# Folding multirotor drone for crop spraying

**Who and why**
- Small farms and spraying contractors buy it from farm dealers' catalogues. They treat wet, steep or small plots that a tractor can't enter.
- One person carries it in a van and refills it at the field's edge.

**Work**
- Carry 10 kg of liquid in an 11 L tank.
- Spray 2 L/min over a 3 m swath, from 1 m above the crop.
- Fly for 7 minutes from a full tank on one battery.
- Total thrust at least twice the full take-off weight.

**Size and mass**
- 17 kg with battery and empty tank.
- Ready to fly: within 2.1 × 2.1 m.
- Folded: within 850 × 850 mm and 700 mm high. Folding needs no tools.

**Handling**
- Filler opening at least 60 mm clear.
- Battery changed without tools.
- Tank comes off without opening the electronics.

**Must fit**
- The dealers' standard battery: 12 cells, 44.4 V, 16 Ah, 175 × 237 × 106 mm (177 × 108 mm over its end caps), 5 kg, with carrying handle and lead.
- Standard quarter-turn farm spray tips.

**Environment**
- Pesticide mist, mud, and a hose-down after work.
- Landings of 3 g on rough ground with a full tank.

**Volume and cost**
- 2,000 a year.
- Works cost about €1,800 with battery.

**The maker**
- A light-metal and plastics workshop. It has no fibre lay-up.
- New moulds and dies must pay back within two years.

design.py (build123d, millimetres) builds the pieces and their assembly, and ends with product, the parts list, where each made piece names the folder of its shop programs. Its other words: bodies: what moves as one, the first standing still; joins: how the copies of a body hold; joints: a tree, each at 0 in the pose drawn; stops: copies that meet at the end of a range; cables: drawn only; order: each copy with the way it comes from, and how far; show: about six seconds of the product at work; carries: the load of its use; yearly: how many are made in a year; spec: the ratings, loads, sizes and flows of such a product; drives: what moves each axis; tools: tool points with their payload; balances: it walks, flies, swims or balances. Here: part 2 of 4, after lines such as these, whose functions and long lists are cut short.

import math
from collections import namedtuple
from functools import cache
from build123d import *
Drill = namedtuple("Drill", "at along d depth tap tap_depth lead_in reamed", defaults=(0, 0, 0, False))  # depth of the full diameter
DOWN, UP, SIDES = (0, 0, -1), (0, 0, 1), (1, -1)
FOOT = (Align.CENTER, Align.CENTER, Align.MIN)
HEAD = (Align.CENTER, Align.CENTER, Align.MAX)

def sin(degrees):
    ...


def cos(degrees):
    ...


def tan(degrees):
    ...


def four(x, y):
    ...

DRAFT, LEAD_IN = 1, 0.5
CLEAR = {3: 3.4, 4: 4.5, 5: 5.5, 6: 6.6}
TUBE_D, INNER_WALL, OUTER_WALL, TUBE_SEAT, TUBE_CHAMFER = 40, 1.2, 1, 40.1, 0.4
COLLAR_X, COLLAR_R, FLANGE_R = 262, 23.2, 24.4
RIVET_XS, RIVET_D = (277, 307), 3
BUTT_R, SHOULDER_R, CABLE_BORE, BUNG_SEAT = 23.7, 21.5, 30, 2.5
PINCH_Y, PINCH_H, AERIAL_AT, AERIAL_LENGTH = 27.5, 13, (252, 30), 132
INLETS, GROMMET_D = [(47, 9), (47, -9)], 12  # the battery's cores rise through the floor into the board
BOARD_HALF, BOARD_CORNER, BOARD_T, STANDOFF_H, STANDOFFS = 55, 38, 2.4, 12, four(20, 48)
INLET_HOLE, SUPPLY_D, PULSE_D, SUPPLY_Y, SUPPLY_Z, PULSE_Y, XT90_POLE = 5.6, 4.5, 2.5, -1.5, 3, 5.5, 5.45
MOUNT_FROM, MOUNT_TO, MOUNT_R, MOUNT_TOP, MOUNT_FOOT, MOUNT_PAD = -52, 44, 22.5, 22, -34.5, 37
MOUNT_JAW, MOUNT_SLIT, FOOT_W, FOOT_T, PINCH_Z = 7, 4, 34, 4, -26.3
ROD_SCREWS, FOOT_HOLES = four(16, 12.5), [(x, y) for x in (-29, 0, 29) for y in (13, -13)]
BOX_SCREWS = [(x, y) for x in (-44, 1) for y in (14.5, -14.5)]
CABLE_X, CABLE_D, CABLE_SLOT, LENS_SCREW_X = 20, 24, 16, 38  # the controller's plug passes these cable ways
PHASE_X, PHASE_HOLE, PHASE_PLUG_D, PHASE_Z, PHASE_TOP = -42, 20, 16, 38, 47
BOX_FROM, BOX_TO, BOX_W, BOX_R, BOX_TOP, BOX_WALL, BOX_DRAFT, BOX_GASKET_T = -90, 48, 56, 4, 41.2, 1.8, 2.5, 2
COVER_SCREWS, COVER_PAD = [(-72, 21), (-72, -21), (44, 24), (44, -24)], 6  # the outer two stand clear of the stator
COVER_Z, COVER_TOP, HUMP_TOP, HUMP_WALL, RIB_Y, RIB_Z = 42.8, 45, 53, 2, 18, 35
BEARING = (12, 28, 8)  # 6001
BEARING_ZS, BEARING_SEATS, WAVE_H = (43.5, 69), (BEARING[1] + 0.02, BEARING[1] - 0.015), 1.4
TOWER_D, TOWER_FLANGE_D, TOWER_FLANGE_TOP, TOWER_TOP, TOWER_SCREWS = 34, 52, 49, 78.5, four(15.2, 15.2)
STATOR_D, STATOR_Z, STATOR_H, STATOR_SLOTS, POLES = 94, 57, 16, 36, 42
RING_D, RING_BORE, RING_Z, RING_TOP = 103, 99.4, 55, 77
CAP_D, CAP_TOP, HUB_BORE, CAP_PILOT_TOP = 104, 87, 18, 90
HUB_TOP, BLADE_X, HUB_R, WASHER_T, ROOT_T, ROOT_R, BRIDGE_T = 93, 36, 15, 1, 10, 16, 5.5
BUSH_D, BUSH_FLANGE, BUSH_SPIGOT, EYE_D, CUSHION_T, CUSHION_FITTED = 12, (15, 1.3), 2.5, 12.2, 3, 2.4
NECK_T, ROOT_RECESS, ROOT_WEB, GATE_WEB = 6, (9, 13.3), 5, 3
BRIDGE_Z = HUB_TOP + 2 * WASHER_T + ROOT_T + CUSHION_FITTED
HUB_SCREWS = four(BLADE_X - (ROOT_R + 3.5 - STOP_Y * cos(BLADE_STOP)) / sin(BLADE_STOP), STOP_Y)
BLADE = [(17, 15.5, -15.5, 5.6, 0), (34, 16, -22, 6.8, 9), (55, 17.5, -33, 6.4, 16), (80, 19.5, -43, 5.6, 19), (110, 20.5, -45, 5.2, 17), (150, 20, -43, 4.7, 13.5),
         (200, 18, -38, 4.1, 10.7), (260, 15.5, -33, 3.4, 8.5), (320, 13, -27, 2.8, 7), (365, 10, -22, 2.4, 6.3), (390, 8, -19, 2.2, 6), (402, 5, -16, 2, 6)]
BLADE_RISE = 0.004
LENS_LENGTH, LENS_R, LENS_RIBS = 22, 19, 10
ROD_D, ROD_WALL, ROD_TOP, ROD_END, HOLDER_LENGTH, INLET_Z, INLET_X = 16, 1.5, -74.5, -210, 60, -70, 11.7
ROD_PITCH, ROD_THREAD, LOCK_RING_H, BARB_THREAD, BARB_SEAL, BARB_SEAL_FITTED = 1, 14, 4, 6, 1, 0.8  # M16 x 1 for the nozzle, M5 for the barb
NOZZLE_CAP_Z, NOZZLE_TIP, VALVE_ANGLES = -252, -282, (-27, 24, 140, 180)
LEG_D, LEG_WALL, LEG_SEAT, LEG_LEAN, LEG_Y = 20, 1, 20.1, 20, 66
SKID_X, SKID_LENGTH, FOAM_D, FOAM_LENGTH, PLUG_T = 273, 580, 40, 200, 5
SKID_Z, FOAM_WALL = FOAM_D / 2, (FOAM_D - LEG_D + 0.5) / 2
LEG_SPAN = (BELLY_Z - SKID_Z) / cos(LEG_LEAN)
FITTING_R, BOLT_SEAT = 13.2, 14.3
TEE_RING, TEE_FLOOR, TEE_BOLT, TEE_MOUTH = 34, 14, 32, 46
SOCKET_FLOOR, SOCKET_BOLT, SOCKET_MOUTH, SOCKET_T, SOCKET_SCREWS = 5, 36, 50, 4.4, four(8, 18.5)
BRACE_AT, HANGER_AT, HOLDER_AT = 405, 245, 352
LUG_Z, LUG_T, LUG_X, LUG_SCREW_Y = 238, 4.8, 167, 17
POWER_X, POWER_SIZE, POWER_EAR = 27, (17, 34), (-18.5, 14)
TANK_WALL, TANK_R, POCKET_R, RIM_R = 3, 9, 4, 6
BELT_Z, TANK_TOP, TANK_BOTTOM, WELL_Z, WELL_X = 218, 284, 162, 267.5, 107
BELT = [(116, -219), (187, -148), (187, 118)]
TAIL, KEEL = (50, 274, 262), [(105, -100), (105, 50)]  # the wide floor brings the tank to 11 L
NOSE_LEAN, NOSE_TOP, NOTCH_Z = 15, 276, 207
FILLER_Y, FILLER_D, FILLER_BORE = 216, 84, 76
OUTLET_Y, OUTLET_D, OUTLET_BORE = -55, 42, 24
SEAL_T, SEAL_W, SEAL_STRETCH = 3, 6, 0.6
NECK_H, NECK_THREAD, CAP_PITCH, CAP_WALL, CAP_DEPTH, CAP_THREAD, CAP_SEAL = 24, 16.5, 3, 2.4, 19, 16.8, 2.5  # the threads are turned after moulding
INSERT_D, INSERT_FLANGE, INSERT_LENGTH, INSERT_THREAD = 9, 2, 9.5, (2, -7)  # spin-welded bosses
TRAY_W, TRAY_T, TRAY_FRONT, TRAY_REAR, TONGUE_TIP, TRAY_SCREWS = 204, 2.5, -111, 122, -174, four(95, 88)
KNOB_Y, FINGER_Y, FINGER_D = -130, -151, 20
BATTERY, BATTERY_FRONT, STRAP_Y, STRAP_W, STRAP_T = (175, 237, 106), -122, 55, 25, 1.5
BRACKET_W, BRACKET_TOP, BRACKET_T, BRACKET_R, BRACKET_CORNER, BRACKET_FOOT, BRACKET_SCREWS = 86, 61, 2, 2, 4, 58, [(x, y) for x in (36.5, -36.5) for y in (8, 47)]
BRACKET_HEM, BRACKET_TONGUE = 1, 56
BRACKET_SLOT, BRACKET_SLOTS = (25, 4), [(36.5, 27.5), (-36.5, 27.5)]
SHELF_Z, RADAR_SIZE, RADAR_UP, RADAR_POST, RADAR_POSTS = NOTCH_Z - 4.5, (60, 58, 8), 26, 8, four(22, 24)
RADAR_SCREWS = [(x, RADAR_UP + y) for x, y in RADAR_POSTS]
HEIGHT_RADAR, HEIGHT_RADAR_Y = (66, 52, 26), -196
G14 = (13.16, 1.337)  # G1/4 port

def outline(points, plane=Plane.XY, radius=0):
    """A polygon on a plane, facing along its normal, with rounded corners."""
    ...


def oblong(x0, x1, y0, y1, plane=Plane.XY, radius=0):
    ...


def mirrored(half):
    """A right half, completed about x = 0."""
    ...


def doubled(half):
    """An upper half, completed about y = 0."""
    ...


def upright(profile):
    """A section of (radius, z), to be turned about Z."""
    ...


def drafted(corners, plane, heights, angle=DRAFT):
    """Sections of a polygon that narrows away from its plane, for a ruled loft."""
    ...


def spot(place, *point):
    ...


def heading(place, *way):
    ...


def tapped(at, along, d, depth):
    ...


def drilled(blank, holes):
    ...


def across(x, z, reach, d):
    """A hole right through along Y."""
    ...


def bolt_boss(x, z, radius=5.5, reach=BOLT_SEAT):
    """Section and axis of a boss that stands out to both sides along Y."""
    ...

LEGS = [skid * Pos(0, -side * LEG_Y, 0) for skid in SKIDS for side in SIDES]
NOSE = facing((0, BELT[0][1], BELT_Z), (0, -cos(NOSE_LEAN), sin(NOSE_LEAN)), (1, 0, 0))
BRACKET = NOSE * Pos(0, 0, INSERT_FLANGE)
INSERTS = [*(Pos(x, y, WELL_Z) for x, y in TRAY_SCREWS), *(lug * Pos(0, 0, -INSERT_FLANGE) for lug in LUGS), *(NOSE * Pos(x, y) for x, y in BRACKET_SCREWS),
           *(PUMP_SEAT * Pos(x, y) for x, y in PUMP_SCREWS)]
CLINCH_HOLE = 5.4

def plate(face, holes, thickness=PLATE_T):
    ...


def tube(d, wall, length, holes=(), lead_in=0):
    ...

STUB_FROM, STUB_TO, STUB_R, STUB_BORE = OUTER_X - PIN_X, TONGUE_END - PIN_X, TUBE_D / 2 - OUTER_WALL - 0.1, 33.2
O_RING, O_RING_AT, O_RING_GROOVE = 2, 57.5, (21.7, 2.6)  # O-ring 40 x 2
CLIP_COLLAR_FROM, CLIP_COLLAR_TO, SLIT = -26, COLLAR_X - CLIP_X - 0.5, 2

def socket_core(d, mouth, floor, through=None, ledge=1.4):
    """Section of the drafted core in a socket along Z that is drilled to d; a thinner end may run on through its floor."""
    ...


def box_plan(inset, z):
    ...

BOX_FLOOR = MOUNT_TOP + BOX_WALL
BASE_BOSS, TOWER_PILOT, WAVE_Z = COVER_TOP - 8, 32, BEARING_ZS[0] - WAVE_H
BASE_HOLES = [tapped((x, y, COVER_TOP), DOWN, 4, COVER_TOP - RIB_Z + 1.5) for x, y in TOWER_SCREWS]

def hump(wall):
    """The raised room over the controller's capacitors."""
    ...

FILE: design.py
@cache
def base_casting():
    """The box's cover, which carries the motor on two ribs; a recess centres the tower, and four pads stand on the box through the gasket."""
    floor = WAVE_Z - 1.8
    with BuildPart() as part:
        loft([box_plan(0, COVER_Z), box_plan(0.04, COVER_TOP - 0.8), box_plan(0.9, COVER_TOP)], ruled=True)
        add(hump(0))
        add(hump(HUMP_WALL), mode=Mode.SUBTRACT)
        for y in (RIB_Y, -RIB_Y):
            loft([oblong(-65, 37, y - 1.2, y + 1.2, Plane.XY.offset(COVER_Z)), oblong(-55, 33, y - 0.8, y + 0.8, Plane.XY.offset(RIB_Z))])
        with Locations(*((x, y, BASE_BOSS) for x, y in TOWER_SCREWS)):
            Cone(4, 4.4, COVER_Z - BASE_BOSS, align=FOOT)
        with Locations((0, 0, floor)):
            Cone(TOWER_PILOT / 2 + 1.8, TOWER_PILOT / 2 + 2.2, COVER_Z - floor, align=FOOT)
            Cone(11, 11.15, WAVE_Z - floor, align=FOOT, mode=Mode.SUBTRACT)
        with Locations((0, 0, WAVE_Z)):
            Cone(TOWER_PILOT / 2 + 0.02, TOWER_PILOT / 2 + 0.12, COVER_TOP - WAVE_Z, align=FOOT, mode=Mode.SUBTRACT)
        with Locations(*((x, y, BOX_TOP) for x, y in COVER_SCREWS)):
            Cylinder(COVER_PAD / 2, COVER_Z - BOX_TOP, align=FOOT)
            Cylinder(CLEAR[3] / 2, COVER_Z - BOX_TOP, align=FOOT, mode=Mode.SUBTRACT)
        for places, d in ((COVER_SCREWS, CLEAR[3]), ([(PHASE_X, 0)], PHASE_HOLE)):
            with Locations(*((x, y, COVER_Z) for x, y in places)):
                Cone(d / 2, d / 2 + 0.15, COVER_TOP - COVER_Z, align=FOOT, mode=Mode.SUBTRACT)
    return part.part


@cache
def make_motor_base():
    return drilled(base_casting(), BASE_HOLES)


def turned(profile, holes=()):
    with BuildPart() as part:
        revolve(upright(profile), Axis.Z)
    return drilled(part.part, holes)


LIP_Z = BEARING_ZS[1] + BEARING[2]
TOWER_OUTSIDE = [(TOWER_D / 2 - 0.5, TOWER_TOP), (TOWER_D / 2, TOWER_TOP - 0.5), (TOWER_D / 2, TOWER_FLANGE_TOP), (TOWER_FLANGE_D / 2, TOWER_FLANGE_TOP),
                 (TOWER_FLANGE_D / 2, COVER_TOP)]
TOWER_FOOT = WAVE_Z + 0.4
TOWER_SPIGOT = [(TOWER_PILOT / 2 - 0.02, COVER_TOP), (TOWER_PILOT / 2 - 0.02, TOWER_FOOT + 0.4), (TOWER_PILOT / 2 - 0.42, TOWER_FOOT)]
TOWER_INSIDE = [(BEARING_SEATS[0] / 2 + 0.4, TOWER_FOOT), (BEARING_SEATS[0] / 2, TOWER_FOOT + 0.4), (BEARING_SEATS[0] / 2, BEARING_ZS[1] - 1), (BEARING_SEATS[1] / 2, BEARING_ZS[1]),
                (BEARING_SEATS[1] / 2, LIP_Z), (12, LIP_Z), (12, TOWER_TOP)]
TOWER_HOLES = [Drill((x, y, TOWER_FLANGE_TOP), DOWN, CLEAR[4], 5) for x, y in TOWER_SCREWS]


@cache
def make_bearing_tower():
    return turned(TOWER_OUTSIDE + TOWER_SPIGOT + TOWER_INSIDE, TOWER_HOLES)


SPACER_LENGTH = BEARING_ZS[1] - BEARING_ZS[0] - BEARING[2]
INNER_SPACER = (16, 12.2)


@cache
def make_inner_spacer():
    return tube(INNER_SPACER[0], (INNER_SPACER[0] - INNER_SPACER[1]) / 2, SPACER_LENGTH)


SHAFT_D, SHAFT_HEAD_D, SHAFT_FOOT, SHAFT_TOP = 12.01, 16, BEARING_ZS[0] - 2.5, CAP_PILOT_TOP - 0.5
SHAFT_OUTSIDE = [(SHAFT_D / 2 - 0.5, SHAFT_TOP), (SHAFT_D / 2, SHAFT_TOP - 0.5), (SHAFT_D / 2, BEARING_ZS[0]), (SHAFT_HEAD_D / 2, BEARING_ZS[0]), (SHAFT_HEAD_D / 2, SHAFT_FOOT)]
SHAFT_HOLE = tapped((0, 0, SHAFT_TOP), DOWN, 5, 20)  # its screw is long enough to draw the cap on, with no load on the balls
SHAFT_HOLLOW = Drill((0, 0, SHAFT_FOOT), UP, 8, 21)


@cache
def make_rotor_shaft():
    return turned([(0, SHAFT_TOP), *SHAFT_OUTSIDE, (0, SHAFT_FOOT)], [SHAFT_HOLE, SHAFT_HOLLOW])


SPIGOT_Z, CAP_BORE, CAP_SPIGOT_R, CAP_BOSS_R = RING_TOP - 2, 12, RING_BORE / 2 - 0.03, 8.3
CAP_STEPS = [(RING_BORE / 2 - 2, CAP_BOSS_R, CAP_TOP - 6), (38, 22, CAP_TOP - 4.7)]  # recesses in the underside: outer and inner radius, ceiling
CAP_PILOT = [(HUB_BORE / 2 - 0.41, CAP_PILOT_TOP), (HUB_BORE / 2 - 0.01, CAP_PILOT_TOP - 0.4), (HUB_BORE / 2 - 0.01, CAP_TOP)]  # it centres the propeller
CAP_OUTSIDE = [*CAP_PILOT, (26, CAP_TOP), (28, CAP_TOP - 1.6), (CAP_D / 2 - 1.5, 82.5), (CAP_D / 2, 81), (CAP_D / 2, RING_TOP)]
CAP_HOLES = [tapped((x, y, CAP_TOP), DOWN, 4, 7.5) for x, y in HUB_SCREWS]


@cache
def make_rotor_cap():
    with BuildPart() as part:
        revolve(upright([(CAP_BORE / 2, CAP_PILOT_TOP), *CAP_OUTSIDE, (CAP_SPIGOT_R, RING_TOP), (CAP_SPIGOT_R, SPIGOT_Z), (CAP_BOSS_R, SPIGOT_Z), (CAP_BOSS_R, LIP_Z),
                         (CAP_BORE / 2 + 0.3, LIP_Z), (CAP_BORE / 2, LIP_Z + 0.3)]), Axis.Z)
        for outer, inner, ceiling in CAP_STEPS:
            revolve(oblong(inner, outer, SPIGOT_Z, ceiling, Plane.XZ), Axis.Z, mode=Mode.SUBTRACT)
    return drilled(part.part, CAP_HOLES)


@cache
def make_flux_ring():
    return tube(RING_D, (RING_D - RING_BORE) / 2, RING_TOP - RING_Z)


HUB_HOLES = [Drill((x, 0, CAP_TOP), UP, d, HUB_TOP - CAP_TOP + 2, lead_in=0.3, reamed=True) for x, d in ((0, HUB_BORE), (BLADE_X, BUSH_D), (-BLADE_X, BUSH_D))]


@cache
def hub_casting():
    height = HUB_TOP - CAP_TOP
    with BuildPart() as part:
        loft(drafted(mirrored([(20, -15.5), (BLADE_X, -12), (BLADE_X, 12), (20, 15.5)]), Plane.XY.offset(CAP_TOP), (0, height - 1.5), 2))
        with Locations(*((side * BLADE_X, 0, CAP_TOP) for side in SIDES)):
            Cone(HUB_R - 0.6, HUB_R - 1, height, align=FOOT)
        with Locations(*((x, y, CAP_TOP) for x, y in HUB_SCREWS)):
            Cone(4.6, 4.2, height, align=FOOT)
            Cone(CLEAR[4] / 2, CLEAR[4] / 2 + 0.2, height, align=FOOT, mode=Mode.SUBTRACT)
        for hole in HUB_HOLES:
            with Locations(hole.at):
                Cone(hole.d / 2 - 0.8, hole.d / 2 - 0.5, height, align=FOOT, mode=Mode.SUBTRACT)
    return part.part


@cache
def make_propeller_hub():
    return drilled(hub_casting(), HUB_HOLES)


BRIDGE_SEAT = BUSH_D + 0.05


@cache
def bridge_casting():
    """Two pads on the blades' roots, and a bar with a ridge and bevelled flanks between them."""
    with BuildPart() as part:
        loft(drafted(mirrored([(BLADE_X, 0.6 - HUB_R), (BLADE_X, HUB_R - 0.6)]), Plane.XY, (0, BRIDGE_T - 0.6), 12))
        loft(drafted(mirrored([(BLADE_X, -6), (BLADE_X, 6)]), Plane.XY, (0, BRIDGE_T), 12))
        for side in SIDES:
            loft([outline(mirrored([(21, side * HUB_R), (reach, side * y)]), Plane.XY.offset(z)) for reach, y, z in ((17, HUB_R - 2, 0), (15, 7, BRIDGE_T))], mode=Mode.SUBTRACT)
        for side in SIDES:
            x = side * BLADE_X
            revolve(upright([(x, 0), (x + side * HUB_R, 0), (x + side * (HUB_R - 0.08), BRIDGE_T - 2), (x + side * (HUB_R - 2.5), BRIDGE_T), (x, BRIDGE_T)]), Axis((x, 0, 0), UP))
            with Locations((x, 0, 0)):
                Cone(3.1, 3.3, BRIDGE_T, align=FOOT, mode=Mode.SUBTRACT)
    return part.part


@cache
def make_hub_bridge():
    with BuildPart() as part:
        add(bridge_casting())
        with Locations(*((side * BLADE_X, 0, 0) for side in SIDES)):  # it ties the two bushes together against the blades' pull
            Cylinder(BRIDGE_SEAT / 2, BUSH_SPIGOT, align=FOOT, mode=Mode.SUBTRACT)
    return part.part


BUSH_R, BUSH_FOOT, BUSH_TOP = BUSH_D / 2 + 0.01, CAP_TOP - BUSH_FLANGE[1], BRIDGE_Z + BUSH_SPIGOT
BUSH_OUTSIDE = [(BUSH_R - 0.4, BUSH_TOP), (BUSH_R, BUSH_TOP - 0.4), (BUSH_R, CAP_TOP), (BUSH_FLANGE[0] / 2, CAP_TOP), (BUSH_FLANGE[0] / 2, BUSH_FOOT)]
BUSH_HOLE, BUSH_HOLLOW = tapped((0, 0, BUSH_TOP), DOWN, 6, 12), Drill((0, 0, BUSH_FOOT), UP, 8, 12)


@cache
def make_blade_bush():  # pressed up through the hub; the bolt clamps the bridge on its end, and the blade swings on it under a rubber washer
    return turned([(0, BUSH_TOP), *BUSH_OUTSIDE, (0, BUSH_FOOT)], [BUSH_HOLE, BUSH_HOLLOW])


def blade_point(station, hand, along, above=0):
    """A point of a station's cambered mean line, from the leading edge (0) to the trailing edge (1), or so far above it."""
    x, lead, trail, _, angle = station
    y = lead + (trail - lead) * along
    camber = (lead - trail) * 0.1 * along * (1 - along) * min(angle / 6, 1)
    return Vector(x, hand * y, y * tan(angle) + camber + x * BLADE_RISE + above)


def aerofoil(station, hand):
    """Round at the nose and 1 mm thick at the tail; at the root, an even oval."""
    points, full = [], station[4] == 0
    for k in range(21):
        along, lift = (1 - cos(18 * k)) / 2, sin(18 * k)
        thick = station[3] if full else 1.1 * station[3] * (1 - along) ** 0.6 + 2 * along ** 2
        points.append(blade_point(station, hand, along, lift * thick / 2))
    rise = Vector(0, 0, station[3] * math.pi / 20)
    return Face(Wire([Edge.make_spline(side, [way * rise, -way * rise / 2], parameters=list(range(11)), scale=False) for way, side in ((1, points[:11]), (-1, points[10:]))]))


def blade_eye(inset, z):
    r, neck = ROOT_R - inset, BLADE[0][0] + 1.5 - inset
    with BuildSketch(Plane.XY.offset(z)) as sketch:
        with BuildLine():
            Polyline((0, r), (neck, r), (neck, -r), (0, -r))
            ThreePointArc((0, -r), (-r, 0), (0, r))
        make_face()
    return sketch.sketch.face()


@cache
def blade_root():
    """A thick eye and a rim, cored out between them; the melt enters through a web across the eye."""
    (inner, outer), eye, top = ROOT_RECESS, EYE_D / 2 - 0.4, ROOT_T / 2
    with BuildPart() as part:
        for way in SIDES:
            loft([blade_eye(0, 0), blade_eye(NECK_T / 2 * tan(DRAFT), way * NECK_T / 2)])
        revolve(upright(doubled([(0, top), (ROOT_R - 0.6, top), (ROOT_R - 0.2, NECK_T / 2)])), Axis.Z)
        for way in SIDES:
            for core in ([(inner, top), (inner + 0.4, ROOT_WEB / 2), (outer - 0.1, ROOT_WEB / 2), (outer, top)], [(0, top), (0, GATE_WEB / 2), (eye - 0.2, GATE_WEB / 2), (eye, top)]):
                revolve(upright([(r, way * z) for r, z in core]), Axis.Z, mode=Mode.SUBTRACT)
    return part.part


BLADE_HOLES = [Drill((0, 0, -ROOT_T / 2), UP, EYE_D, 2 * ROOT_T, lead_in=0.3)]  # this takes out the web and the gate, and leaves no knit line


@cache
def blade(hand):
    with BuildPart() as part:
        loft([aerofoil(station, hand) for station in BLADE])
        add(blade_root())
    return part.part


@cache
def make_blade_ccw():
    return drilled(blade(1), BLADE_HOLES)


@cache
def make_blade_cw():
    return drilled(blade(-1), BLADE_HOLES)


LENS_SPIGOT, LENS_BORE = 11, 16.4
LENS_ROOM = [(0, -LENS_SPIGOT), (LENS_BORE + 0.2, -LENS_SPIGOT), (LENS_BORE, 3), (LENS_BORE - 1, 3), (LENS_BORE - 1.3, LENS_LENGTH - 5), (LENS_BORE - 4, LENS_LENGTH - 2.5),
             (0, LENS_LENGTH - 2.5)]
LENS_HOLES = [Drill((side * TUBE_D / 2, 0, LENS_SCREW_X - MOUNT_TO), (-side, 0, 0), 3.2, 6) for side in SIDES]


@cache
def lens_moulding():
    """A ribbed cup along z, whose spigot plugs the tube; a tab stands out below."""
    spigot = TUBE_D / 2 - OUTER_WALL - 0.1
    with BuildPart() as part:
        revolve(upright([(0, -LENS_SPIGOT), (spigot - 0.2, -LENS_SPIGOT), (spigot, 0), (MOUNT_R - 0.5, 0), (MOUNT_R - 0.6, 2.5), (LENS_R - 0.5, 3.5), (LENS_R - 1.5, LENS_LENGTH - 4),
                         (LENS_R - 5.5, LENS_LENGTH), (0, LENS_LENGTH)]), Axis.Z)
        rib = loft([oblong(16, MOUNT_R - 0.9, -1.3, 1.3, Plane.XY.offset(2)), oblong(16, LENS_R + 1, -0.9, 0.9, Plane.XY.offset(LENS_LENGTH - 5))], mode=Mode.PRIVATE)
        with PolarLocations(0, LENS_RIBS):
            add(rib)
        extrude(oblong(-8, 8, -32, -20, radius=2), 2.4, taper=2)
        for x in (-6, 6):
            loft([oblong(x - 1.2, x + 1.2, -31, -16, Plane.XY.offset(2)), oblong(x - 0.9, x + 0.9, -27, -16, Plane.XY.offset(13))])
        revolve(upright(LENS_ROOM), Axis.Z, mode=Mode.SUBTRACT)
    return part.part


@cache
def make_lamp_lens():
    return drilled(lens_moulding(), LENS_HOLES)


HOLDER_FLANGE, HOLDER_END, CHAMBER_TOP = 3, MOUNT_FOOT - HOLDER_LENGTH, INLET_Z + 3.5
HOLDER_RECESS = [(0, MOUNT_FOOT), (9, MOUNT_FOOT), (8.4, CHAMBER_TOP + 3), (7.9, CHAMBER_TOP + 2.5), (0, CHAMBER_TOP + 2.5)]
ROD_HOLDER_HOLES = [Drill((0, 0, HOLDER_END), UP, ROD_D + 0.1, ROD_TOP - HOLDER_END, lead_in=LEAD_IN), tapped((-INLET_X, 0, INLET_Z), (1, 0, 0), 5, BARB_THREAD + 2.5)]


@cache
def rod_holder_moulding():
    """The spray enters a chamber above the rod's end, through a barb that is sealed on the side."""
    with BuildPart() as part:
        extrude(oblong(-21, 21, -FOOT_W / 2, FOOT_W / 2, Plane((0, 0, MOUNT_FOOT), x_dir=(1, 0, 0), z_dir=DOWN), 4), HOLDER_FLANGE, taper=2)
        revolve(upright([(0, MOUNT_FOOT), (11.8, MOUNT_FOOT), (11, HOLDER_END + 1), (10, HOLDER_END), (0, HOLDER_END)]), Axis.Z)
        extrude(oblong(-INLET_X - (MOUNT_FOOT - INLET_Z) * tan(0.6), -6, -5, 5, Plane((0, 0, MOUNT_FOOT), x_dir=(1, 0, 0), z_dir=DOWN), 1), MOUNT_FOOT - INLET_Z + 6.5,
                taper=0.6)
        revolve(socket_core(ROD_D, HOLDER_END, ROD_TOP, CHAMBER_TOP, 1), Axis.Z, mode=Mode.SUBTRACT)
        revolve(upright(HOLDER_RECESS), Axis.Z, mode=Mode.SUBTRACT)
        with Locations(*((x, y, MOUNT_FOOT) for x, y in ROD_SCREWS)):
            Cylinder(CLEAR[3] / 2, HOLDER_FLANGE, align=HEAD, mode=Mode.SUBTRACT)
    return part.part


@cache
def make_rod_holder():
    return drilled(rod_holder_moulding(), ROD_HOLDER_HOLES)


@cache
def make_nozzle_rod():
    return tube(ROD_D, ROD_WALL, ROD_TOP - ROD_END)


# ---------------------------------------------------------------- landing gear
LEG_LENGTH = LEG_SPAN - SOCKET_FLOOR - TEE_FLOOR
BRACE_LENGTH = 2 * (LEG_Y - TEE_FLOOR)


def sideways(z):
    """A bolt's hole through a 20 mm tube along X."""
    return Drill((LEG_D / 2, 0, z), (-1, 0, 0), 4.2, LEG_D + 1)


LEG_HOLES = [sideways(TEE_BOLT - TEE_FLOOR), sideways(BRACE_AT - TEE_FLOOR), *(across(0, z - TEE_FLOOR, LEG_D / 2, 4.2) for z in (HANGER_AT, LEG_SPAN - SOCKET_BOLT))]
SKID_HOLES = [sideways(SKID_LENGTH / 2 + side * LEG_Y) for side in SIDES]
BRACE_HOLES = [sideways(BRACE_LENGTH / 2 + side * (LEG_Y - TEE_BOLT)) for side in SIDES]


@cache
def make_leg():
    return tube(LEG_D, LEG_WALL, LEG_LENGTH, LEG_HOLES, TUBE_CHAMFER)


@cache
def make_skid():
    return tube(LEG_D, LEG_WALL, SKID_LENGTH, SKID_HOLES, TUBE_CHAMFER)


@cache
def make_brace():
    return tube(LEG_D, LEG_WALL, BRACE_LENGTH, BRACE_HOLES, TUBE_CHAMFER)


@cache
def make_skid_foam():
    return tube(FOAM_D, FOAM_WALL, FOAM_LENGTH)


def ring_section(length):
    """Section of a fitting's ring along Z, cored under size with draft."""
    r = LEG_D / 2 - 0.3
    return upright([(r, length / 2), (FITTING_R - 1, length / 2), (FITTING_R, length / 2 - 1), (FITTING_R, 1 - length / 2), (FITTING_R - 1, -length / 2),
                    (r - length * tan(0.7), -length / 2)])


def ring_core(length):
    r = LEG_D / 2 - 0.3
    return upright([(0, length / 2), (r, length / 2), (r - length * tan(0.7), -length / 2), (0, -length / 2)])


def ring_bore(length):
    return Drill((0, 0, length / 2), DOWN, LEG_SEAT, length + 1, lead_in=LEAD_IN)


TEE_SOCKET = Rot(0, 90, 0)  # turns the socket from z to x
TEE_HOLES = [ring_bore(TEE_RING), Drill((TEE_MOUTH, 0, 0), (-1, 0, 0), LEG_SEAT, TEE_MOUTH - TEE_FLOOR, lead_in=LEAD_IN), across(0, 0, BOLT_SEAT, 4.2),
             across(TEE_BOLT, 0, BOLT_SEAT, 4.2)]


@cache
def tee_moulding():
    """A ring along z, with a socket along x."""
    with BuildPart() as part:
        revolve(ring_section(TEE_RING), Axis.Z)
        revolve(outline([(0, 0), (0, FITTING_R - 0.5), (TEE_MOUTH - 1, FITTING_R - 0.5), (TEE_MOUTH, FITTING_R - 1.5), (TEE_MOUTH, 0)]), Axis.X)
        for x in (0, TEE_BOLT):
            revolve(*bolt_boss(x, 0))
        revolve(ring_core(TEE_RING), Axis.Z, mode=Mode.SUBTRACT)
        revolve(TEE_SOCKET * socket_core(LEG_D, TEE_MOUTH, TEE_FLOOR, 0), Axis.X, mode=Mode.SUBTRACT)
    return part.part


@cache
def make_tee():
    return drilled(tee_moulding(), TEE_HOLES)


SOCKET_FACE = Rot(0, LEG_LEAN, 0)  # the face on the plate; the leg runs down z
SOCKET_CORE = socket_core(LEG_D, -SOCKET_MOUTH, 8)
LEG_SOCKET_HOLES = [Drill((0, 0, -SOCKET_MOUTH), UP, LEG_SEAT, SOCKET_MOUTH + 5, lead_in=LEAD_IN), across(0, -SOCKET_BOLT, BOLT_SEAT, 4.2),
                    *(Drill(spot(SOCKET_FACE, x, y, 0), heading(SOCKET_FACE, *DOWN), CLEAR[4], SOCKET_T + 1) for x, y in SOCKET_SCREWS)]


@cache
def leg_socket_moulding():
    swell = (SOCKET_SCREWS[0][1] - 4) * tan(0.6)
    with BuildPart() as part:
        extrude(SOCKET_FACE * oblong(-20, 20, -SOCKET_T - swell, 2, Plane.XZ), 24, both=True, taper=0.6)
        extrude(SOCKET_FACE * outline(doubled([(-13.2, 0), (-12.8, 21), (-10.5, 23.5), (10, 23.5), (13.2, 19), (13.6, 0)])), 10, both=True, mode=Mode.INTERSECT)
        revolve(upright([(0, 6), (FITTING_R, 6), (FITTING_R, 1 - SOCKET_MOUTH), (FITTING_R - 1, -SOCKET_MOUTH), (0, -SOCKET_MOUTH)]), Axis.Z)
        revolve(*bolt_boss(0, -SOCKET_BOLT))
        split(bisect_by=Plane(SOCKET_FACE), keep=Keep.BOTTOM)
        revolve(SOCKET_CORE, Axis.Z, mode=Mode.SUBTRACT)
    return part.part


@cache
def make_leg_socket():
    return drilled(leg_socket_moulding(), LEG_SOCKET_HOLES)


HANGER_RING = 30
HANGER_LUG = (LEGS[0] * Pos(0, 0, HANGER_AT)).inverse() * Pos(LUG_X, -LEG_Y, LUG_Z)  # under the lug, between its screws
HANGER_HOLES = [ring_bore(HANGER_RING), across(0, 0, BOLT_SEAT, 4.2),
                *(Drill(spot(HANGER_LUG, 0, side * LUG_SCREW_Y, LUG_T), heading(HANGER_LUG, *DOWN), CLEAR[4], LUG_T + 1) for side in SIDES)]


@cache
def hanger_moulding():
    """A ring on the leg, with a level lug that the tank is screwed to."""
    swell = LUG_SCREW_Y * tan(0.6)
    with BuildPart() as part:
        extrude(HANGER_LUG * oblong(-6.5, 20, -swell, LUG_T + swell, Plane.XZ, 1), LUG_SCREW_Y + 6, both=True, taper=0.6)
        extrude(HANGER_LUG * outline(doubled([(-8, 30), (6, LUG_SCREW_Y + 6.5), (21, 10)])), 12, both=True, mode=Mode.INTERSECT)
        revolve(ring_section(HANGER_RING), Axis.Z)
        revolve(*bolt_boss(0, 0))
        revolve(ring_core(HANGER_RING), Axis.Z, mode=Mode.SUBTRACT)
    return part.part


@cache
def make_tank_hanger():
    return drilled(hanger_moulding(), HANGER_HOLES)


POWER_RING, POWER_DEPTH = 42, 12
POWER_HOLDER_HOLES = [ring_bore(POWER_RING), *(across(POWER_EAR[0], side * POWER_EAR[1], PINCH_H / 2, CLEAR[3]) for side in SIDES)]


@cache
def power_holder_moulding():
    """A slit ring on the leg, with a frame for the battery's socket."""
    w, h = POWER_SIZE
    with BuildPart() as part:
        extrude(oblong(0.5, POWER_X + w / 2 + 3, -h / 2 - 3, h / 2 + 3, Plane.XZ, 2), POWER_DEPTH, both=True, taper=DRAFT)
        extrude(oblong(-3, POWER_X - w / 2 - 3, -h / 2, h / 2, Plane.XZ, 1), POWER_DEPTH, both=True, taper=-0.6, mode=Mode.SUBTRACT)
        revolve(ring_section(POWER_RING).rotate(Axis.Z, 180), Axis.Z)
        for side in SIDES:
            extrude(oblong(POWER_EAR[0] - 4.5, -10, side * POWER_EAR[1] - 4.5, side * POWER_EAR[1] + 4.5, Plane.XZ, 3), PINCH_H / 2, both=True, taper=DRAFT)
        extrude(oblong(POWER_X - w / 2, POWER_X + w / 2, -h / 2, h / 2, Plane.XZ, 2), POWER_DEPTH, both=True, taper=-0.6, mode=Mode.SUBTRACT)
        revolve(ring_core(POWER_RING).rotate(Axis.Z, 180), Axis.Z, mode=Mode.SUBTRACT)
        extrude(outline(doubled([(-5, SLIT / 2), (-30, SLIT / 2 + 0.3)])), POWER_RING, both=True, mode=Mode.SUBTRACT)
    return part.part


@cache
def make_power_holder():
    return drilled(power_holder_moulding(), POWER_HOLDER_HOLES)


# ---------------------------------------------------------------- tank
def faceted(inside, facets, grow, radius):
    """A convex body round the point inside, bounded by planes through three points each, grown by grow, with round edges."""
    body = Solid.make_box(900, 900, 900, Plane(Vector(inside) - (450, 450, 450)))
    for a, b, c in facets:
        normal = (Vector(b) - Vector(a)).cross(Vector(c) - Vector(a)).normalized()
        normal *= math.copysign(1, normal.dot(Vector(a) - Vector(inside)))
        body = body.split(Plane(Vector(a) + normal * (grow - radius), z_dir=normal), Keep.BOTTOM)
    return body.offset_3d(None, radius)


def both_sides(facets):
    return [*facets, *([(-x, y, z) for x, y, z in facet] for facet in facets)]


def level(z):
    return (0, 0, z), (1, 0, z), (0, 1, z)


def crosswise(a, b):
    """The facet through two points (y, z), square to the tank's middle plane."""
    return (0, *a), (1, *a), (0, *b)

def recess(corners, floor, mouth, lean, wall):
    """A pocket from its floor out to mouth, with leaning sides, grown by the wall."""
    middle = sum((Vector(corner) for corner in corners), Vector()) / len(corners)
    facets = [level(floor), level(mouth)]
    for a, b in zip(corners, [*corners[1:], corners[0]]):
        out = (Vector(b) - Vector(a)).normalized().rotate(Axis.Z, 90)
        out *= math.copysign(tan(lean) * abs(mouth - floor), out.dot(Vector(a) - middle))
        facets.append(((*a, floor), (*b, floor), (a[0] + out.X, a[1] + out.Y, mouth)))
    return faceted((middle.X, middle.Y, (floor + mouth) / 2), facets, wall, POCKET_R + wall)


@cache
def tank_body(wall):
    """The tank's outside, or with a wall the room inside."""
    nose, cheek, hip = ((*corner, BELT_Z) for corner in BELT)
    chin, jowl, flank = (113, -214, 196), (182, -145, 196), (182, 100, 196)
    fore, aft = ((*corner, TANK_BOTTOM) for corner in KEEL)
    shoulder, back = (158, -112, TANK_TOP), (158, 104, TANK_TOP)
    under = [crosswise(nose[1:], chin[1:]), crosswise(chin[1:], fore[1:])]
    hull = [level(TANK_TOP), level(TANK_BOTTOM), crosswise(nose[1:], (-172, WELL_Z)), crosswise(TAIL[1:], (TAIL[1] - 3, TANK_TOP)), crosswise(TAIL[1:], aft[1:]), *under,
            *both_sides([(nose, cheek, shoulder), (cheek, hip, back), (hip, TAIL, back), (nose, cheek, jowl), (cheek, hip, flank), (chin, jowl, fore), (jowl, flank, aft),
                         (hip, TAIL, aft)])]
    pad = [level(NOSE_TOP), crosswise(nose[1:], spot(NOSE, 0, 50, 0)[1:]), crosswise((-183, NOSE_TOP), (-173, WELL_Z)), level(BELT_Z - 8), under[0],
           *both_sides([((88, 0, BELT_Z), (88, 1, BELT_Z), (85, 0, 252)), ((85, 0, 252), (85, 1, 252), (62, 0, NOSE_TOP))])]
    rounding, above, well = TANK_R - wall, TANK_TOP + 40, TRAY_REAR + 6
    deck = [recess([(-220, -260), (220, -260), (220, -120), (-220, -120)], WELL_Z - 1.5, above, 35, wall),
            recess([(-WELL_X, -260), (WELL_X, -260), (WELL_X, well), (-WELL_X, well)], WELL_Z, above, 12, wall)]
    groove, scoop = (recess(corners, TANK_TOP - 7, above, 25, wall) for corners in (doubled([(90, 18), (220, 18)]), [(24, 158), (220, 158), (220, 300), (140, 300)]))
    dimple = recess([(124, -180), (148, -156), (190, -170), (140, -220)], BELT_Z + 15, above, 14, wall)
    seats = [recess([(LUG_X - 11, y - 28), (220, y - 40), (220, y + 40), (LUG_X - 11, y + 28)], LUG_Z - INSERT_FLANGE, above, 7, wall) for y in (LEG_Y, -LEG_Y)]
    notch = recess([(-50, -260), (50, -260), (50, -158), (-50, -158)], NOTCH_Z, TANK_BOTTOM - 10, 8, wall)
    right = [groove, scoop, dimple, *seats]
    with BuildPart() as part:
        add(faceted((0, 0, BELT_Z), hull, -wall, rounding))
        for pocket, radius in zip(deck, (RIM_R + 1, RIM_R)):
            add(pocket, mode=Mode.SUBTRACT)
            fillet(part.edges(Select.NEW), radius - wall)
        add(faceted((0, -200, 240), pad, -wall, rounding - 2))
        for pocket in (notch, *right, *(pocket.mirror(Plane.YZ) for pocket in right)):
            add(pocket, mode=Mode.SUBTRACT)
            fillet(part.edges(Select.NEW), RIM_R - wall)
    return part.part


TANK_HOLES = [*(Drill(tuple(place.position), heading(place, *DOWN), INSERT_D, TANK_WALL + 1) for place in INSERTS),
              Drill((0, OUTLET_Y, TANK_BOTTOM), UP, OUTLET_BORE, TANK_WALL + 1)]


@cache
def make_tank():
    with BuildPart() as part:
        add(tank_body(0))
        add(tank_body(TANK_WALL), mode=Mode.SUBTRACT)
        with Locations((0, FILLER_Y, TANK_TOP)):
            Cylinder(FILLER_BORE / 2, 2 * TANK_WALL + 2, mode=Mode.SUBTRACT)
    return drilled(part.part, TANK_HOLES)


def neck_room(d, bore):
    return [(d / 2 - 4.3, NECK_H), (d / 2 - 4.5, 3.5), (bore / 2 - 2.6, 2), (bore / 2 - 2.7, -TANK_WALL)]


def neck(d, bore):  # spin-welded into the tank
    spigot = bore / 2 - 0.05
    return turned([(spigot - 0.2, -TANK_WALL), (spigot, 0), (d / 2 + 1.5, 0), (d / 2 + 1.45, 2.5), (d / 2, 2.5), (d / 2 - 0.2, NECK_H), *neck_room(d, bore)])


def make_filler_neck():
    return neck(FILLER_D, FILLER_BORE)


def make_outlet_neck():
    return neck(OUTLET_D, OUTLET_BORE)


def cap_core(d):
    r = d / 2 - 0.56 * CAP_PITCH
    return [(0, 0), (r, 0), (r - 0.2, CAP_DEPTH), (0, CAP_DEPTH)]


def screw_cap(d, ribs, reach):
    """A ribbed cap as moulded, open toward -z, with its rim on z = 0; its seal is stretched over a spigot inside."""
    r, spigot = d / 2 + CAP_WALL, d / 2 - 2 - SEAL_W + SEAL_STRETCH
    with BuildPart() as part:
        revolve(upright([(0, 0), (r + 0.3, 0), (r - 0.2, CAP_DEPTH + 0.8), (r - 1.8, CAP_DEPTH + CAP_WALL), (0, CAP_DEPTH + CAP_WALL)]), Axis.Z)
        rib = loft([oblong(r - 1.5, r + reach, -1.6, 1.6), oblong(r - 1.5, r + reach - 1.5, -1.2, 1.2, Plane.XY.offset(CAP_DEPTH))], mode=Mode.PRIVATE)
        with PolarLocations(0, ribs):
            add(rib)
        revolve(upright(cap_core(d)), Axis.Z, mode=Mode.SUBTRACT)
        revolve(upright([(spigot, CAP_DEPTH), (spigot, CAP_DEPTH - 2), (spigot - 1.2, CAP_DEPTH - 2), (spigot - 1.5, CAP_DEPTH)]), Axis.Z)
    return part.part


def threaded(cap, d):
    with BuildPart() as part:
        add(cap)
        Cylinder(d / 2, CAP_THREAD, align=FOOT, mode=Mode.SUBTRACT)
    return part.part


@cache
def filler_cap_moulding():
    """Three ribs to grip, and a vent through the boss between them."""
    top = CAP_DEPTH + CAP_WALL
    with BuildPart() as part:
        add(screw_cap(FILLER_D, 12, 7))
        rib = loft([oblong(4, FILLER_D / 2 - 1, -1.3, 1.3, Plane.XY.offset(top)), oblong(4, FILLER_D / 2 - 6, -1, 1, Plane.XY.offset(top + 5))], mode=Mode.PRIVATE)
        with PolarLocations(0, 3, start_angle=90):
            add(rib)
        with Locations((0, 0, top)):
            Cone(9, 8.5, 7, align=FOOT)
        revolve(upright([(0, CAP_DEPTH), (6.4, CAP_DEPTH), (6, top + 4.5), (1, top + 4.5), (1, top + 7), (0, top + 7)]), Axis.Z, mode=Mode.SUBTRACT)
    return part.part


def make_filler_cap():
    return threaded(filler_cap_moulding(), FILLER_D)


PORT_TOP = CAP_DEPTH + CAP_WALL + 7
OUTLET_CAP_HOLES = [Drill((0, 0, PORT_TOP), DOWN, 11.8, 15, G14[0], 12.5)]


@cache
def outlet_cap_moulding():
    with BuildPart() as part:
        add(screw_cap(OUTLET_D, 12, 3.5))
        with Locations((0, 0, CAP_DEPTH + CAP_WALL)):
            Cone(10, 9.6, PORT_TOP - CAP_DEPTH - CAP_WALL, align=FOOT)
        with Locations((0, 0, CAP_DEPTH)):
            Cone(5.7, 5.5, PORT_TOP - CAP_DEPTH, align=FOOT, mode=Mode.SUBTRACT)
    return part.part


def make_outlet_cap():
    return drilled(threaded(outlet_cap_moulding(), OUTLET_D), OUTLET_CAP_HOLES)


@cache
def make_filler_seal():
    return tube(FILLER_D - 4, SEAL_W, SEAL_T)


@cache
def make_outlet_seal():
    return tube(OUTLET_D - 4, SEAL_W, SEAL_T)


TRAY_HOLES = {CLEAR[4]: [*TRAY_SCREWS, (0, KNOB_Y)], FINGER_D: [(0, FINGER_Y)]}
STRAP_X, TRAY_SLOT = BATTERY[0] / 2 + STRAP_T / 2, 4
TRAY_SLOTS = [*(((x, y - 13), (x, y + 13)) for x, y in four(STRAP_X, STRAP_Y)), *(((side * 18, y), (side * 52, y - 20)) for side in SIDES for y in range(-25, 88, 16)),
              *(((x, -11), (x, 11)) for x in (0, 70, -70, 80, -80, 94, -94))]


@cache
def make_battery_tray():
    half = TRAY_W / 2
    with BuildPart() as part:
        add(plate(outline(mirrored([(21, TONGUE_TIP), (45, TRAY_FRONT), (half, TRAY_FRONT), (half, TRAY_REAR - 14), (half - 14, TRAY_REAR)]), radius=6), TRAY_HOLES, TRAY_T))
        with BuildSketch():
            for a, b in TRAY_SLOTS:
                SlotCenterPoint((Vector(a) + Vector(b)) / 2, b, TRAY_SLOT)
        extrude(amount=TRAY_T, mode=Mode.SUBTRACT)
    return part.part


KNOB_TOP = 24
KNOB_OUTSIDE = [(5, KNOB_TOP), (6, KNOB_TOP - 1), (6, 19), (4, 16), (4, 10), (6.5, 8), (6.5, 0)]
KNOB_HOLE = tapped((0, 0, 0), UP, 4, 8)


@cache
def make_tray_knob():
    """It stops a battery that slips forward under its straps."""
    return turned([(0, KNOB_TOP), *KNOB_OUTSIDE, (0, 0)], [KNOB_HOLE])


BRACKET_BEND = 90 + NOSE_LEAN
BRACKET_KNEE = (SHELF_Z - BRACKET.position.Z) / cos(NOSE_LEAN)  # where the inner faces meet, up the nose
BRACKET_SETBACK = BRACKET_R * tan(BRACKET_BEND / 2)
SHELF = Pos(0, HEIGHT_RADAR_Y, SHELF_Z)
SHELF_SCREWS = [(22, 0), (-22, 0)]


def bracket_blank(end):
    return outline(mirrored([(BRACKET_TONGUE / 2, end), (BRACKET_TONGUE / 2, BRACKET_HEM), (BRACKET_W / 2, BRACKET_HEM), (BRACKET_W / 2, BRACKET_TOP)]), radius=BRACKET_CORNER)


@cache
def make_radar_bracket():
    """In the nose's plane; its tongue folds back level, under the tank."""
    start, half = BRACKET_KNEE + BRACKET_SETBACK, BRACKET_TONGUE / 2
    foot = Pos(0, start, -BRACKET_R) * Rot(BRACKET_BEND, 0, 0) * Pos(0, 0, BRACKET_R)
    with BuildPart() as part:
        extrude(bracket_blank(start - BRACKET_FOOT), BRACKET_T)
        extrude(oblong(-BRACKET_W, BRACKET_W, start, BRACKET_TOP), BRACKET_T, mode=Mode.INTERSECT)
        revolve(oblong(-half, half, 0, BRACKET_T, Plane.XZ.offset(-start)), Axis((0, start, -BRACKET_R), (1, 0, 0)), BRACKET_BEND)
        extrude(foot * oblong(-half, half, -BRACKET_FOOT, 0), BRACKET_T)
        fillet(part.edges().filter_by(lambda edge: abs(edge.length - BRACKET_T) < 0.01 and edge.center().Z < -40), BRACKET_CORNER)
        for places, d in ((BRACKET_SCREWS, CLEAR[4]), (RADAR_SCREWS, CLEAR[3])):
            with Locations(*places):
                Cylinder(d / 2, 3 * BRACKET_T, mode=Mode.SUBTRACT)
        with BuildSketch(), Locations(*BRACKET_SLOTS):
            SlotOverall(*BRACKET_SLOT, rotation=90)
        extrude(amount=BRACKET_T, mode=Mode.SUBTRACT)
        with Locations(*(BRACKET.inverse() * SHELF * Pos(x, y) for x, y in SHELF_SCREWS)):
            Cylinder(CLEAR[3] / 2, 3 * BRACKET_T, mode=Mode.SUBTRACT)
    return part.part


# ---------------------------------------------------------------- standard parts
CAP_HEADS = {3: (5.5, 2.5), 4: (7, 3), 5: (8.5, 4)}  # across, key
BUTTON_HEADS = {3: (5.7, 1.65, 2), 4: (7.6, 2.2, 2.5), 5: (9.5, 2.75, 3), 6: (10.5, 3.3, 4)}  # across, high, key
PAN_HEADS = {2.9: (5.5, 2.4), 3.9: (7.4, 3.2)}
NUTS = {3: (5.5, 2.4, 4), 4: (7, 3.2, 5), 5: (8, 4.7, 6.2)}  # across flats, hexagon, in all


def hexagon(flats, z=0):
    return outline([(flats / 2 / cos(30) * cos(a), flats / 2 / cos(30) * sin(a)) for a in range(0, 360, 60)], Plane.XY.offset(z))


def screw(d, length, head, key):
    with BuildPart() as part:
        revolve(upright([(0, -length), (0.38 * d, -length), (d / 2, 0.12 * d - length), (d / 2, 0), *head, (0, head[-1][1])]), Axis.Z)
        extrude(hexagon(key, head[-1][1]), -0.55 * head[-1][1], mode=Mode.SUBTRACT)
    return part.part


@cache
def cap_screw(d, length):
    across_head, key = CAP_HEADS[d]
    return screw(d, length, [(across_head / 2, 0), (across_head / 2, 0.9 * d), (0.45 * across_head, d)], key)


@cache
def button_screw(d, length):
    across_head, high, key = BUTTON_HEADS[d]
    return screw(d, length, [(across_head / 2, 0), (across_head / 2, 0.15 * high), (0.42 * across_head, 0.55 * high), (0.23 * across_head, high)], key)


@cache
def tapping_screw(d, length):
    across_head, high = PAN_HEADS[d]
    with BuildPart() as part:
        revolve(upright([(0, -length), (0.1 * d, -length), (d / 2, 0.8 * d - length), (d / 2, 0), (across_head / 2, 0), (across_head / 2, 0.58 * high), (0.33 * across_head, high),
                         (0, high)]), Axis.Z)
        with Locations(Pos(0, 0, high), Pos(0, 0, high) * Rot(0, 0, 90)):
            Box(0.95 * d, 0.22 * d, high, mode=Mode.SUBTRACT)
    return part.part


@cache
def lock_nut(d):
    flats, body, high = NUTS[d]
    with BuildPart() as part:
        extrude(hexagon(flats), body)
        Cylinder(0.46 * flats, high, align=FOOT)
        Cylinder(d / 2, high, align=FOOT, mode=Mode.SUBTRACT)
    return part.part


@cache
def washer(bore, d, thickness):
    return tube(d, (d - bore) / 2, thickness)


@cache
def make_bearing_outer_ring():
    r, width = BEARING[1] / 2, BEARING[2]
    return turned([(r, 0), (r, width), (11.5, width), (11.5, width - 0.3), (8.6, width - 0.3), (8.6, 0.3), (11.5, 0.3), (11.5, 0)])


@cache
def wave_washer(bore, d, thickness, height):
    """Three waves, at its working height."""
    wave = (height - thickness) / 2
    rims = [Edge.make_spline([(r * cos(a), r * sin(a), wave + wave * cos(3 * a)) for a in range(0, 360, 10)], periodic=True) for r in (bore / 2, d / 2)]
    with BuildPart() as part:
        extrude(Face.make_surface_from_curves(*rims), thickness, UP)
    return part.part


@cache
def make_clinch_nut():
    return turned([(2, -0.9), (CLINCH_HOLE / 2, -0.9), (CLINCH_HOLE / 2, 0), (3.95, 0), (3.95, 2), (2, 2)])


@cache
def make_sleeve_ring():
    with BuildPart() as part:
        Torus((TUBE_D + O_RING) / 2, O_RING / 2)
    return part.part


SOCKET_GRIP, TONGUE_GRIP = COLLAR_R - TUBE_D / 2 + INNER_WALL + 0.05, (TUBE_D - STUB_BORE) / 2 - 0.15
RIVET_HEAD, RIVET_RIM, RIVET_CROWN, RIVET_BULB, RIVET_MANDREL = 6.3, 0.45, 1.3, 4.3, 2


@cache
def rivet(grip):
    """A blind rivet, as set."""
    bore, back = RIVET_MANDREL / 2, -grip
    with BuildPart() as body:
        with BuildSketch(Plane.XZ):
            with BuildLine():
                Polyline((RIVET_HEAD / 2, RIVET_RIM), (RIVET_HEAD / 2, 0), (RIVET_D / 2, 0), (RIVET_D / 2, back))
                Spline((RIVET_D / 2, back), (RIVET_BULB / 2, back - 0.4 * RIVET_D), (0.54 * RIVET_D, back - RIVET_D), tangents=((1, 0), (-0.2, -1)))
                Polyline((0.54 * RIVET_D, back - RIVET_D), (bore, back - RIVET_D), (bore, RIVET_CROWN))
                ThreePointArc((bore, RIVET_CROWN), (0.32 * RIVET_HEAD, RIVET_RIM + 0.72 * (RIVET_CROWN - RIVET_RIM)), (RIVET_HEAD / 2, RIVET_RIM))
            make_face()
        revolve(axis=Axis.Z)
    return body.part


@cache
def rivet_mandrel(grip):
    top, tail = 0.3 * RIVET_CROWN, -grip - RIVET_D
    with BuildPart() as mandrel:
        with Locations((0, 0, (top + tail) / 2)):
            Cylinder(RIVET_MANDREL / 2, top - tail)
        with Locations((0, 0, tail - 0.2 * RIVET_D)):
            Cylinder(0.46 * RIVET_D, 0.4 * RIVET_D)
        fillet(mandrel.edges().group_by(Axis.Z)[0], 0.25 * RIVET_D)
    return mandrel.part


@cache
def make_standoff():
    flats = 5.5
    with BuildPart() as part:
        Cylinder(0.59 * flats, STANDOFF_H, align=FOOT)
        chamfer(part.edges().filter_by(GeomType.CIRCLE), 0.08 * flats)
        with BuildSketch():
            RegularPolygon(flats / 2, 6, major_radius=False, rotation=30)
        extrude(amount=STANDOFF_H, mode=Mode.INTERSECT)
        Cylinder(1.5, STANDOFF_H, align=FOOT, mode=Mode.SUBTRACT)
    return part.part


@cache
def grommet(panel, hole=GROMMET_D):  # sealant closes it round the leads where it faces the weather, and is not drawn
    """Its flange lies on z = 0, and its cone snaps in behind the panel."""
    r = hole / 2
    return turned([(r - 2, -panel - 1.5), (r, -panel - 1.5), (r + 0.8, -panel), (r, -panel), (r, 0), (r + 1.5, 0), (r + 1, 1.5), (r - 2, 1.5)])


@cache
def make_hinge_grommet():
    """It seals the body off from the open hinge, and grips both cores and the pulse lead; it is slit to go round them."""
    r, back = CABLE_BORE / 2, -BUNG_SEAT
    with BuildPart() as part:
        revolve(upright([(0, back - 2), (r, back - 2), (r + 1.2, back), (r + 0.5, back), (r + 0.5, 0), (r + 2, 0), (r + 1.5, 1.5), (0, 1.5)]), Axis.Z)
        with Locations(*((SUPPLY_Y, side * SUPPLY_Z) for side in SIDES)):
            Hole(SUPPLY_D / 2)
        with Locations((PULSE_Y, 0)):
            Hole(PULSE_D / 2)
    return part.part


@cache
def make_tank_insert():
    """A polyethylene boss round a blind brass thread; its flange is spin-welded to the wall."""
    r, (start, end) = INSERT_D / 2 - 0.02, INSERT_THREAD
    return turned([(6.5, start), (6.5, 0), (r, 0), (r, LEAD_IN - INSERT_LENGTH), (r - LEAD_IN, -INSERT_LENGTH), (0, -INSERT_LENGTH), (0, end), (2, end), (2, start)])


def strainer(bore, depth, windows, top):  # its mesh is not drawn
    """A cage along -z, pushed into a neck's throat up to its rim; the cap keeps it there."""
    r = bore / 2 - 2.64
    with BuildPart() as part:
        revolve(upright([(r, top), (r, 5), (r + 1.5, 5), (r + 1.5, 3.3), (r, 3.3), (r, -0.5), (r - 1, -depth), (0, -depth), (0, 1 - depth), (r - 2, 1 - depth),
                         (r - 1, -0.5), (r - 1, top)]), Axis.Z)
        with Locations((0, 0, -depth / 2)), PolarLocations(r, windows):
            Box(r, 4 * r / windows, depth - 6, mode=Mode.SUBTRACT)
    return part.part


def make_filler_basket():
    return strainer(FILLER_BORE, 25, 8, NECK_H - 0.5)


def make_outlet_strainer():
    return strainer(OUTLET_BORE, 60, 4, NECK_H + CAP_SEAL - 0.5)


@cache
def make_skid_plug():
    r = LEG_D / 2 - LEG_WALL
    ribs = [point for z in (-3, -7, -11) for point in ((r - 1, z), (r + 0.3, z), (r + 0.3, z - 0.6), (r - 1, z - 2.4))]
    return turned([(0, PLUG_T), (13, PLUG_T), (16, PLUG_T - 2), (16, 0), (r - 1, 0), *ribs, (r - 1, -16), (r - 3, -16), (r - 3, 1), (0, 1)])


@cache
def make_hose_tie():
    """Round the tube along z, with an eye for the hose toward -y."""
    with BuildPart() as part:
        with BuildSketch():
            Circle(TUBE_D / 2 + 1.3)
            with Locations((0, -TUBE_D / 2 - 6)):
                Circle(5.8)
                Circle(4.5, mode=Mode.SUBTRACT)
            with Locations((0, -TUBE_D / 2 - 14)):
                Rectangle(7, 6)
            Circle(TUBE_D / 2, mode=Mode.SUBTRACT)
        extrude(amount=2.4, both=True)
    return part.part


# ---------------------------------------------------------------- bought units
def case(size, radius=3, edge=0.8):
    with BuildPart() as part:
        extrude(oblong(-size[0] / 2, size[0] / 2, -size[1] / 2, size[1] / 2, radius=radius), size[2])
        chamfer(part.edges().group_by(Axis.Z)[-1], edge)
    return part.part


@cache
def make_stator():
    """Wound teeth on a cup, whose floor is screwed to the tower's flange."""
    top = STATOR_Z + STATOR_H
    with BuildSketch(Plane.XY.offset(STATOR_Z)) as teeth:
        with PolarLocations(STATOR_D / 2 - 0.7, STATOR_SLOTS):
            Rectangle(1.2, 6.4)
    with BuildSketch(Plane.XY.offset(STATOR_Z - 2)) as coils:
        with PolarLocations(STATOR_D / 2 - 7, STATOR_SLOTS):
            Trapezoid(6.9, 11.6, 87.4, rotation=90)
    with BuildPart() as part:
        revolve(upright([(TOWER_D / 2 + 0.05, TOWER_FLANGE_TOP), (28.5, TOWER_FLANGE_TOP), (28.5, STATOR_Z), (35, STATOR_Z), (35, top), (26, top), (26, TOWER_FLANGE_TOP + 3),
                         (TOWER_D / 2 + 0.05, TOWER_FLANGE_TOP + 3)]), Axis.Z)
        with Locations(*TOWER_SCREWS):
            Cylinder(CLEAR[4] / 2, top, align=FOOT, mode=Mode.SUBTRACT)
        extrude(coils.sketch, STATOR_H + 3.5)
        extrude(teeth.sketch, STATOR_H)
    return part.part


@cache
def make_magnet_ring():
    """The magnets on their carrier band."""
    with BuildPart() as part:
        with BuildSketch(Plane.XY.offset(STATOR_Z)):
            Circle(RING_BORE / 2 - 0.03)
            Circle(STATOR_D / 2 + 0.6, mode=Mode.SUBTRACT)
            with PolarLocations(STATOR_D / 2 + 0.6, POLES):
                Rectangle(3, 1.2, mode=Mode.SUBTRACT)
        extrude(amount=STATOR_H)
    return part.part


ESC_PLATE, ESC_Z, ESC_T, ESC_TERMINAL = BOX_FLOOR + 2, 30, 1.6, 26
PHASE_NOSE = (10, 10)


@cache
def make_motor_controller():
    """The board on its heat plate, with six switches, two capacitors, the motor's socket and the root of its own cables."""
    top = ESC_Z + ESC_T
    with BuildPart() as part:
        extrude(outline(doubled([(-83, 13), (-64, 13), (-64, 17), (33, 17), (33, 0)]), Plane.XY.offset(ESC_Z)), ESC_T)
        with Locations(*((x, y, ESC_Z) for x, y in BOX_SCREWS)):
            Cylinder(4.6, ESC_T, align=FOOT, mode=Mode.SUBTRACT)
        extrude(oblong(-60, 7, -19, 19, Plane.XY.offset(BOX_FLOOR), 2), ESC_PLATE - BOX_FLOOR)
        extrude(oblong(-60, 7, -9, 9, Plane.XY.offset(ESC_PLATE)), ESC_Z - ESC_PLATE)
        with Locations(*((x, y, BOX_FLOOR) for x, y in BOX_SCREWS)):
            Cylinder(CLEAR[4] / 2, ESC_PLATE - BOX_FLOOR, align=FOOT, mode=Mode.SUBTRACT)
        extrude(oblong(CABLE_X - 7, CABLE_X + 7, -9, 9, Plane.XY.offset(ESC_TERMINAL)), ESC_Z - ESC_TERMINAL)
        with Locations(*((x, y, top) for x in (-26, -13, 0) for y in (5, -5))):
            Box(11, 8, 2.3, align=FOOT)
        with Locations(*((-72, y, top) for y in (5.8, -5.8))):
            Cylinder(5, 17, align=FOOT)
        with Locations((PHASE_X, 0, top)):
            Cylinder(PHASE_PLUG_D / 2, PHASE_Z - top, align=FOOT)
        extrude(outline(keyed(*PHASE_NOSE), Plane((PHASE_X, 0, PHASE_Z))), -6, mode=Mode.SUBTRACT)
    return part.part


@cache
def make_phase_plug():
    """It floats in the base's grommet, and mates as the base goes onto the box."""
    with BuildPart() as part:
        Cylinder(PHASE_PLUG_D / 2 + 0.1, PHASE_TOP - PHASE_Z, align=FOOT)
        extrude(outline(keyed(*(size + PLUG_GRIP for size in PHASE_NOSE))), -5.7)
    return part.part


@cache
def make_tip_lamp():
    return turned([(0, 1.4), (LENS_BORE - 0.1, 1.4), (LENS_BORE - 0.1, 3), (6, 3), (6, 7), (4, 10), (0, 11)])


@cache
def make_nozzle_body():
    """Screwed onto the rod's end with thread tape and locked by a ring, with the anti-drip valve along x."""
    valve, end = -24, NOZZLE_CAP_Z - ROD_END - 10
    with BuildPart() as part:
        revolve(upright([(0, ROD_THREAD), (10.5, ROD_THREAD), (10.5, 4), (11.5, 4), (11.5, -4), (9, -7), (9, end), (0, end)]), Axis.Z)
        revolve(outline([(0, valve), (0, valve + 8.5), (14, valve + 8.5), (14, valve + 12), (28, valve + 12), (29, valve + 8), (41, valve + 7.5), (42, valve + 6), (42, valve)],
                        Plane.XZ), Axis((0, 0, valve), (1, 0, 0)))
        with Locations(*(Pos(21, 0, valve) * Rot(angle, 0, 0) for angle in (15, 75, 135))):
            Box(13, 28, 3)
        revolve(upright([(0, ROD_THREAD), (ROD_D / 2, ROD_THREAD), (ROD_D / 2, 0), (2.5, 0), (2.5, end), (0, end)]), Axis.Z, mode=Mode.SUBTRACT)
    return part.part


@cache
def make_nozzle_ring():
    with BuildPart() as part:
        with BuildSketch():
            Circle(10)
            with PolarLocations(10, 12):
                Circle(0.8, mode=Mode.SUBTRACT)
            Circle(ROD_D / 2, mode=Mode.SUBTRACT)
        extrude(amount=LOCK_RING_H)
    return part.part


TIP_FLANGE = [(7.5, -10), (7.5, -12), (5, -12)]


@cache
def make_nozzle_cap():
    """The quarter-turn cap; it clamps the tip's round flange at any angle."""
    with BuildPart() as part:
        revolve(upright([(0, 3), (13.5, 3), (13.5, -13), (9.5, -19), (6, -21), (0, -21)]), Axis.Z)
        extrude(outline(mirrored([(9, -21), (18, -15), (18, 0), (12, 2)]), Plane.YZ), 1.6, both=True)
        revolve(upright([(0, 3), (9, 3), (9, -10), *TIP_FLANGE, (5, -21), (0, -21)]), Axis.Z, mode=Mode.SUBTRACT)
    return part.part


@cache
def make_nozzle_tip():
    """Its slot, and so its fan, lies along x: across the line of flight."""
    tip = NOZZLE_TIP - NOZZLE_CAP_Z
    with BuildPart() as part:
        revolve(upright([*TIP_FLANGE, (5, tip + 2), (3, tip), (0.45, tip), (0.45, tip + 3), (2.5, tip + 5), (2.5, -10)]), Axis.Z)
        with Locations((0, 0, tip)):
            Box(12, 1, 3, mode=Mode.SUBTRACT)
    return part.part


BARB_LENGTH, BARB_X = 11, INLET_X + BARB_SEAL_FITTED


@cache
def make_hose_barb():
    with BuildPart() as part:
        revolve(upright([(0, -BARB_THREAD), (2.5, -BARB_THREAD), (2.5, 0), (2.15, 0), (2.15, 8), (2.35, 8), (1.9, BARB_LENGTH), (0, BARB_LENGTH)]), Axis.Z)
        extrude(hexagon(8), 3)
        Cylinder(1.4, 3 * BARB_LENGTH, mode=Mode.SUBTRACT)
    return part.part


PORT_DEPTH, PORT_LEAD = 7, 4  # a hose's length in a port, and straight beyond it


def collet(d):
    """The outside of a release collar's sleeve, whose bead keeps it in the port."""
    return [(d / 2, -2.5), (d / 2 + 1.7, -2.5), (d / 2 + 1.7, -1.5), (d / 2 + 1, -1.5), (d / 2 + 1, 0)]
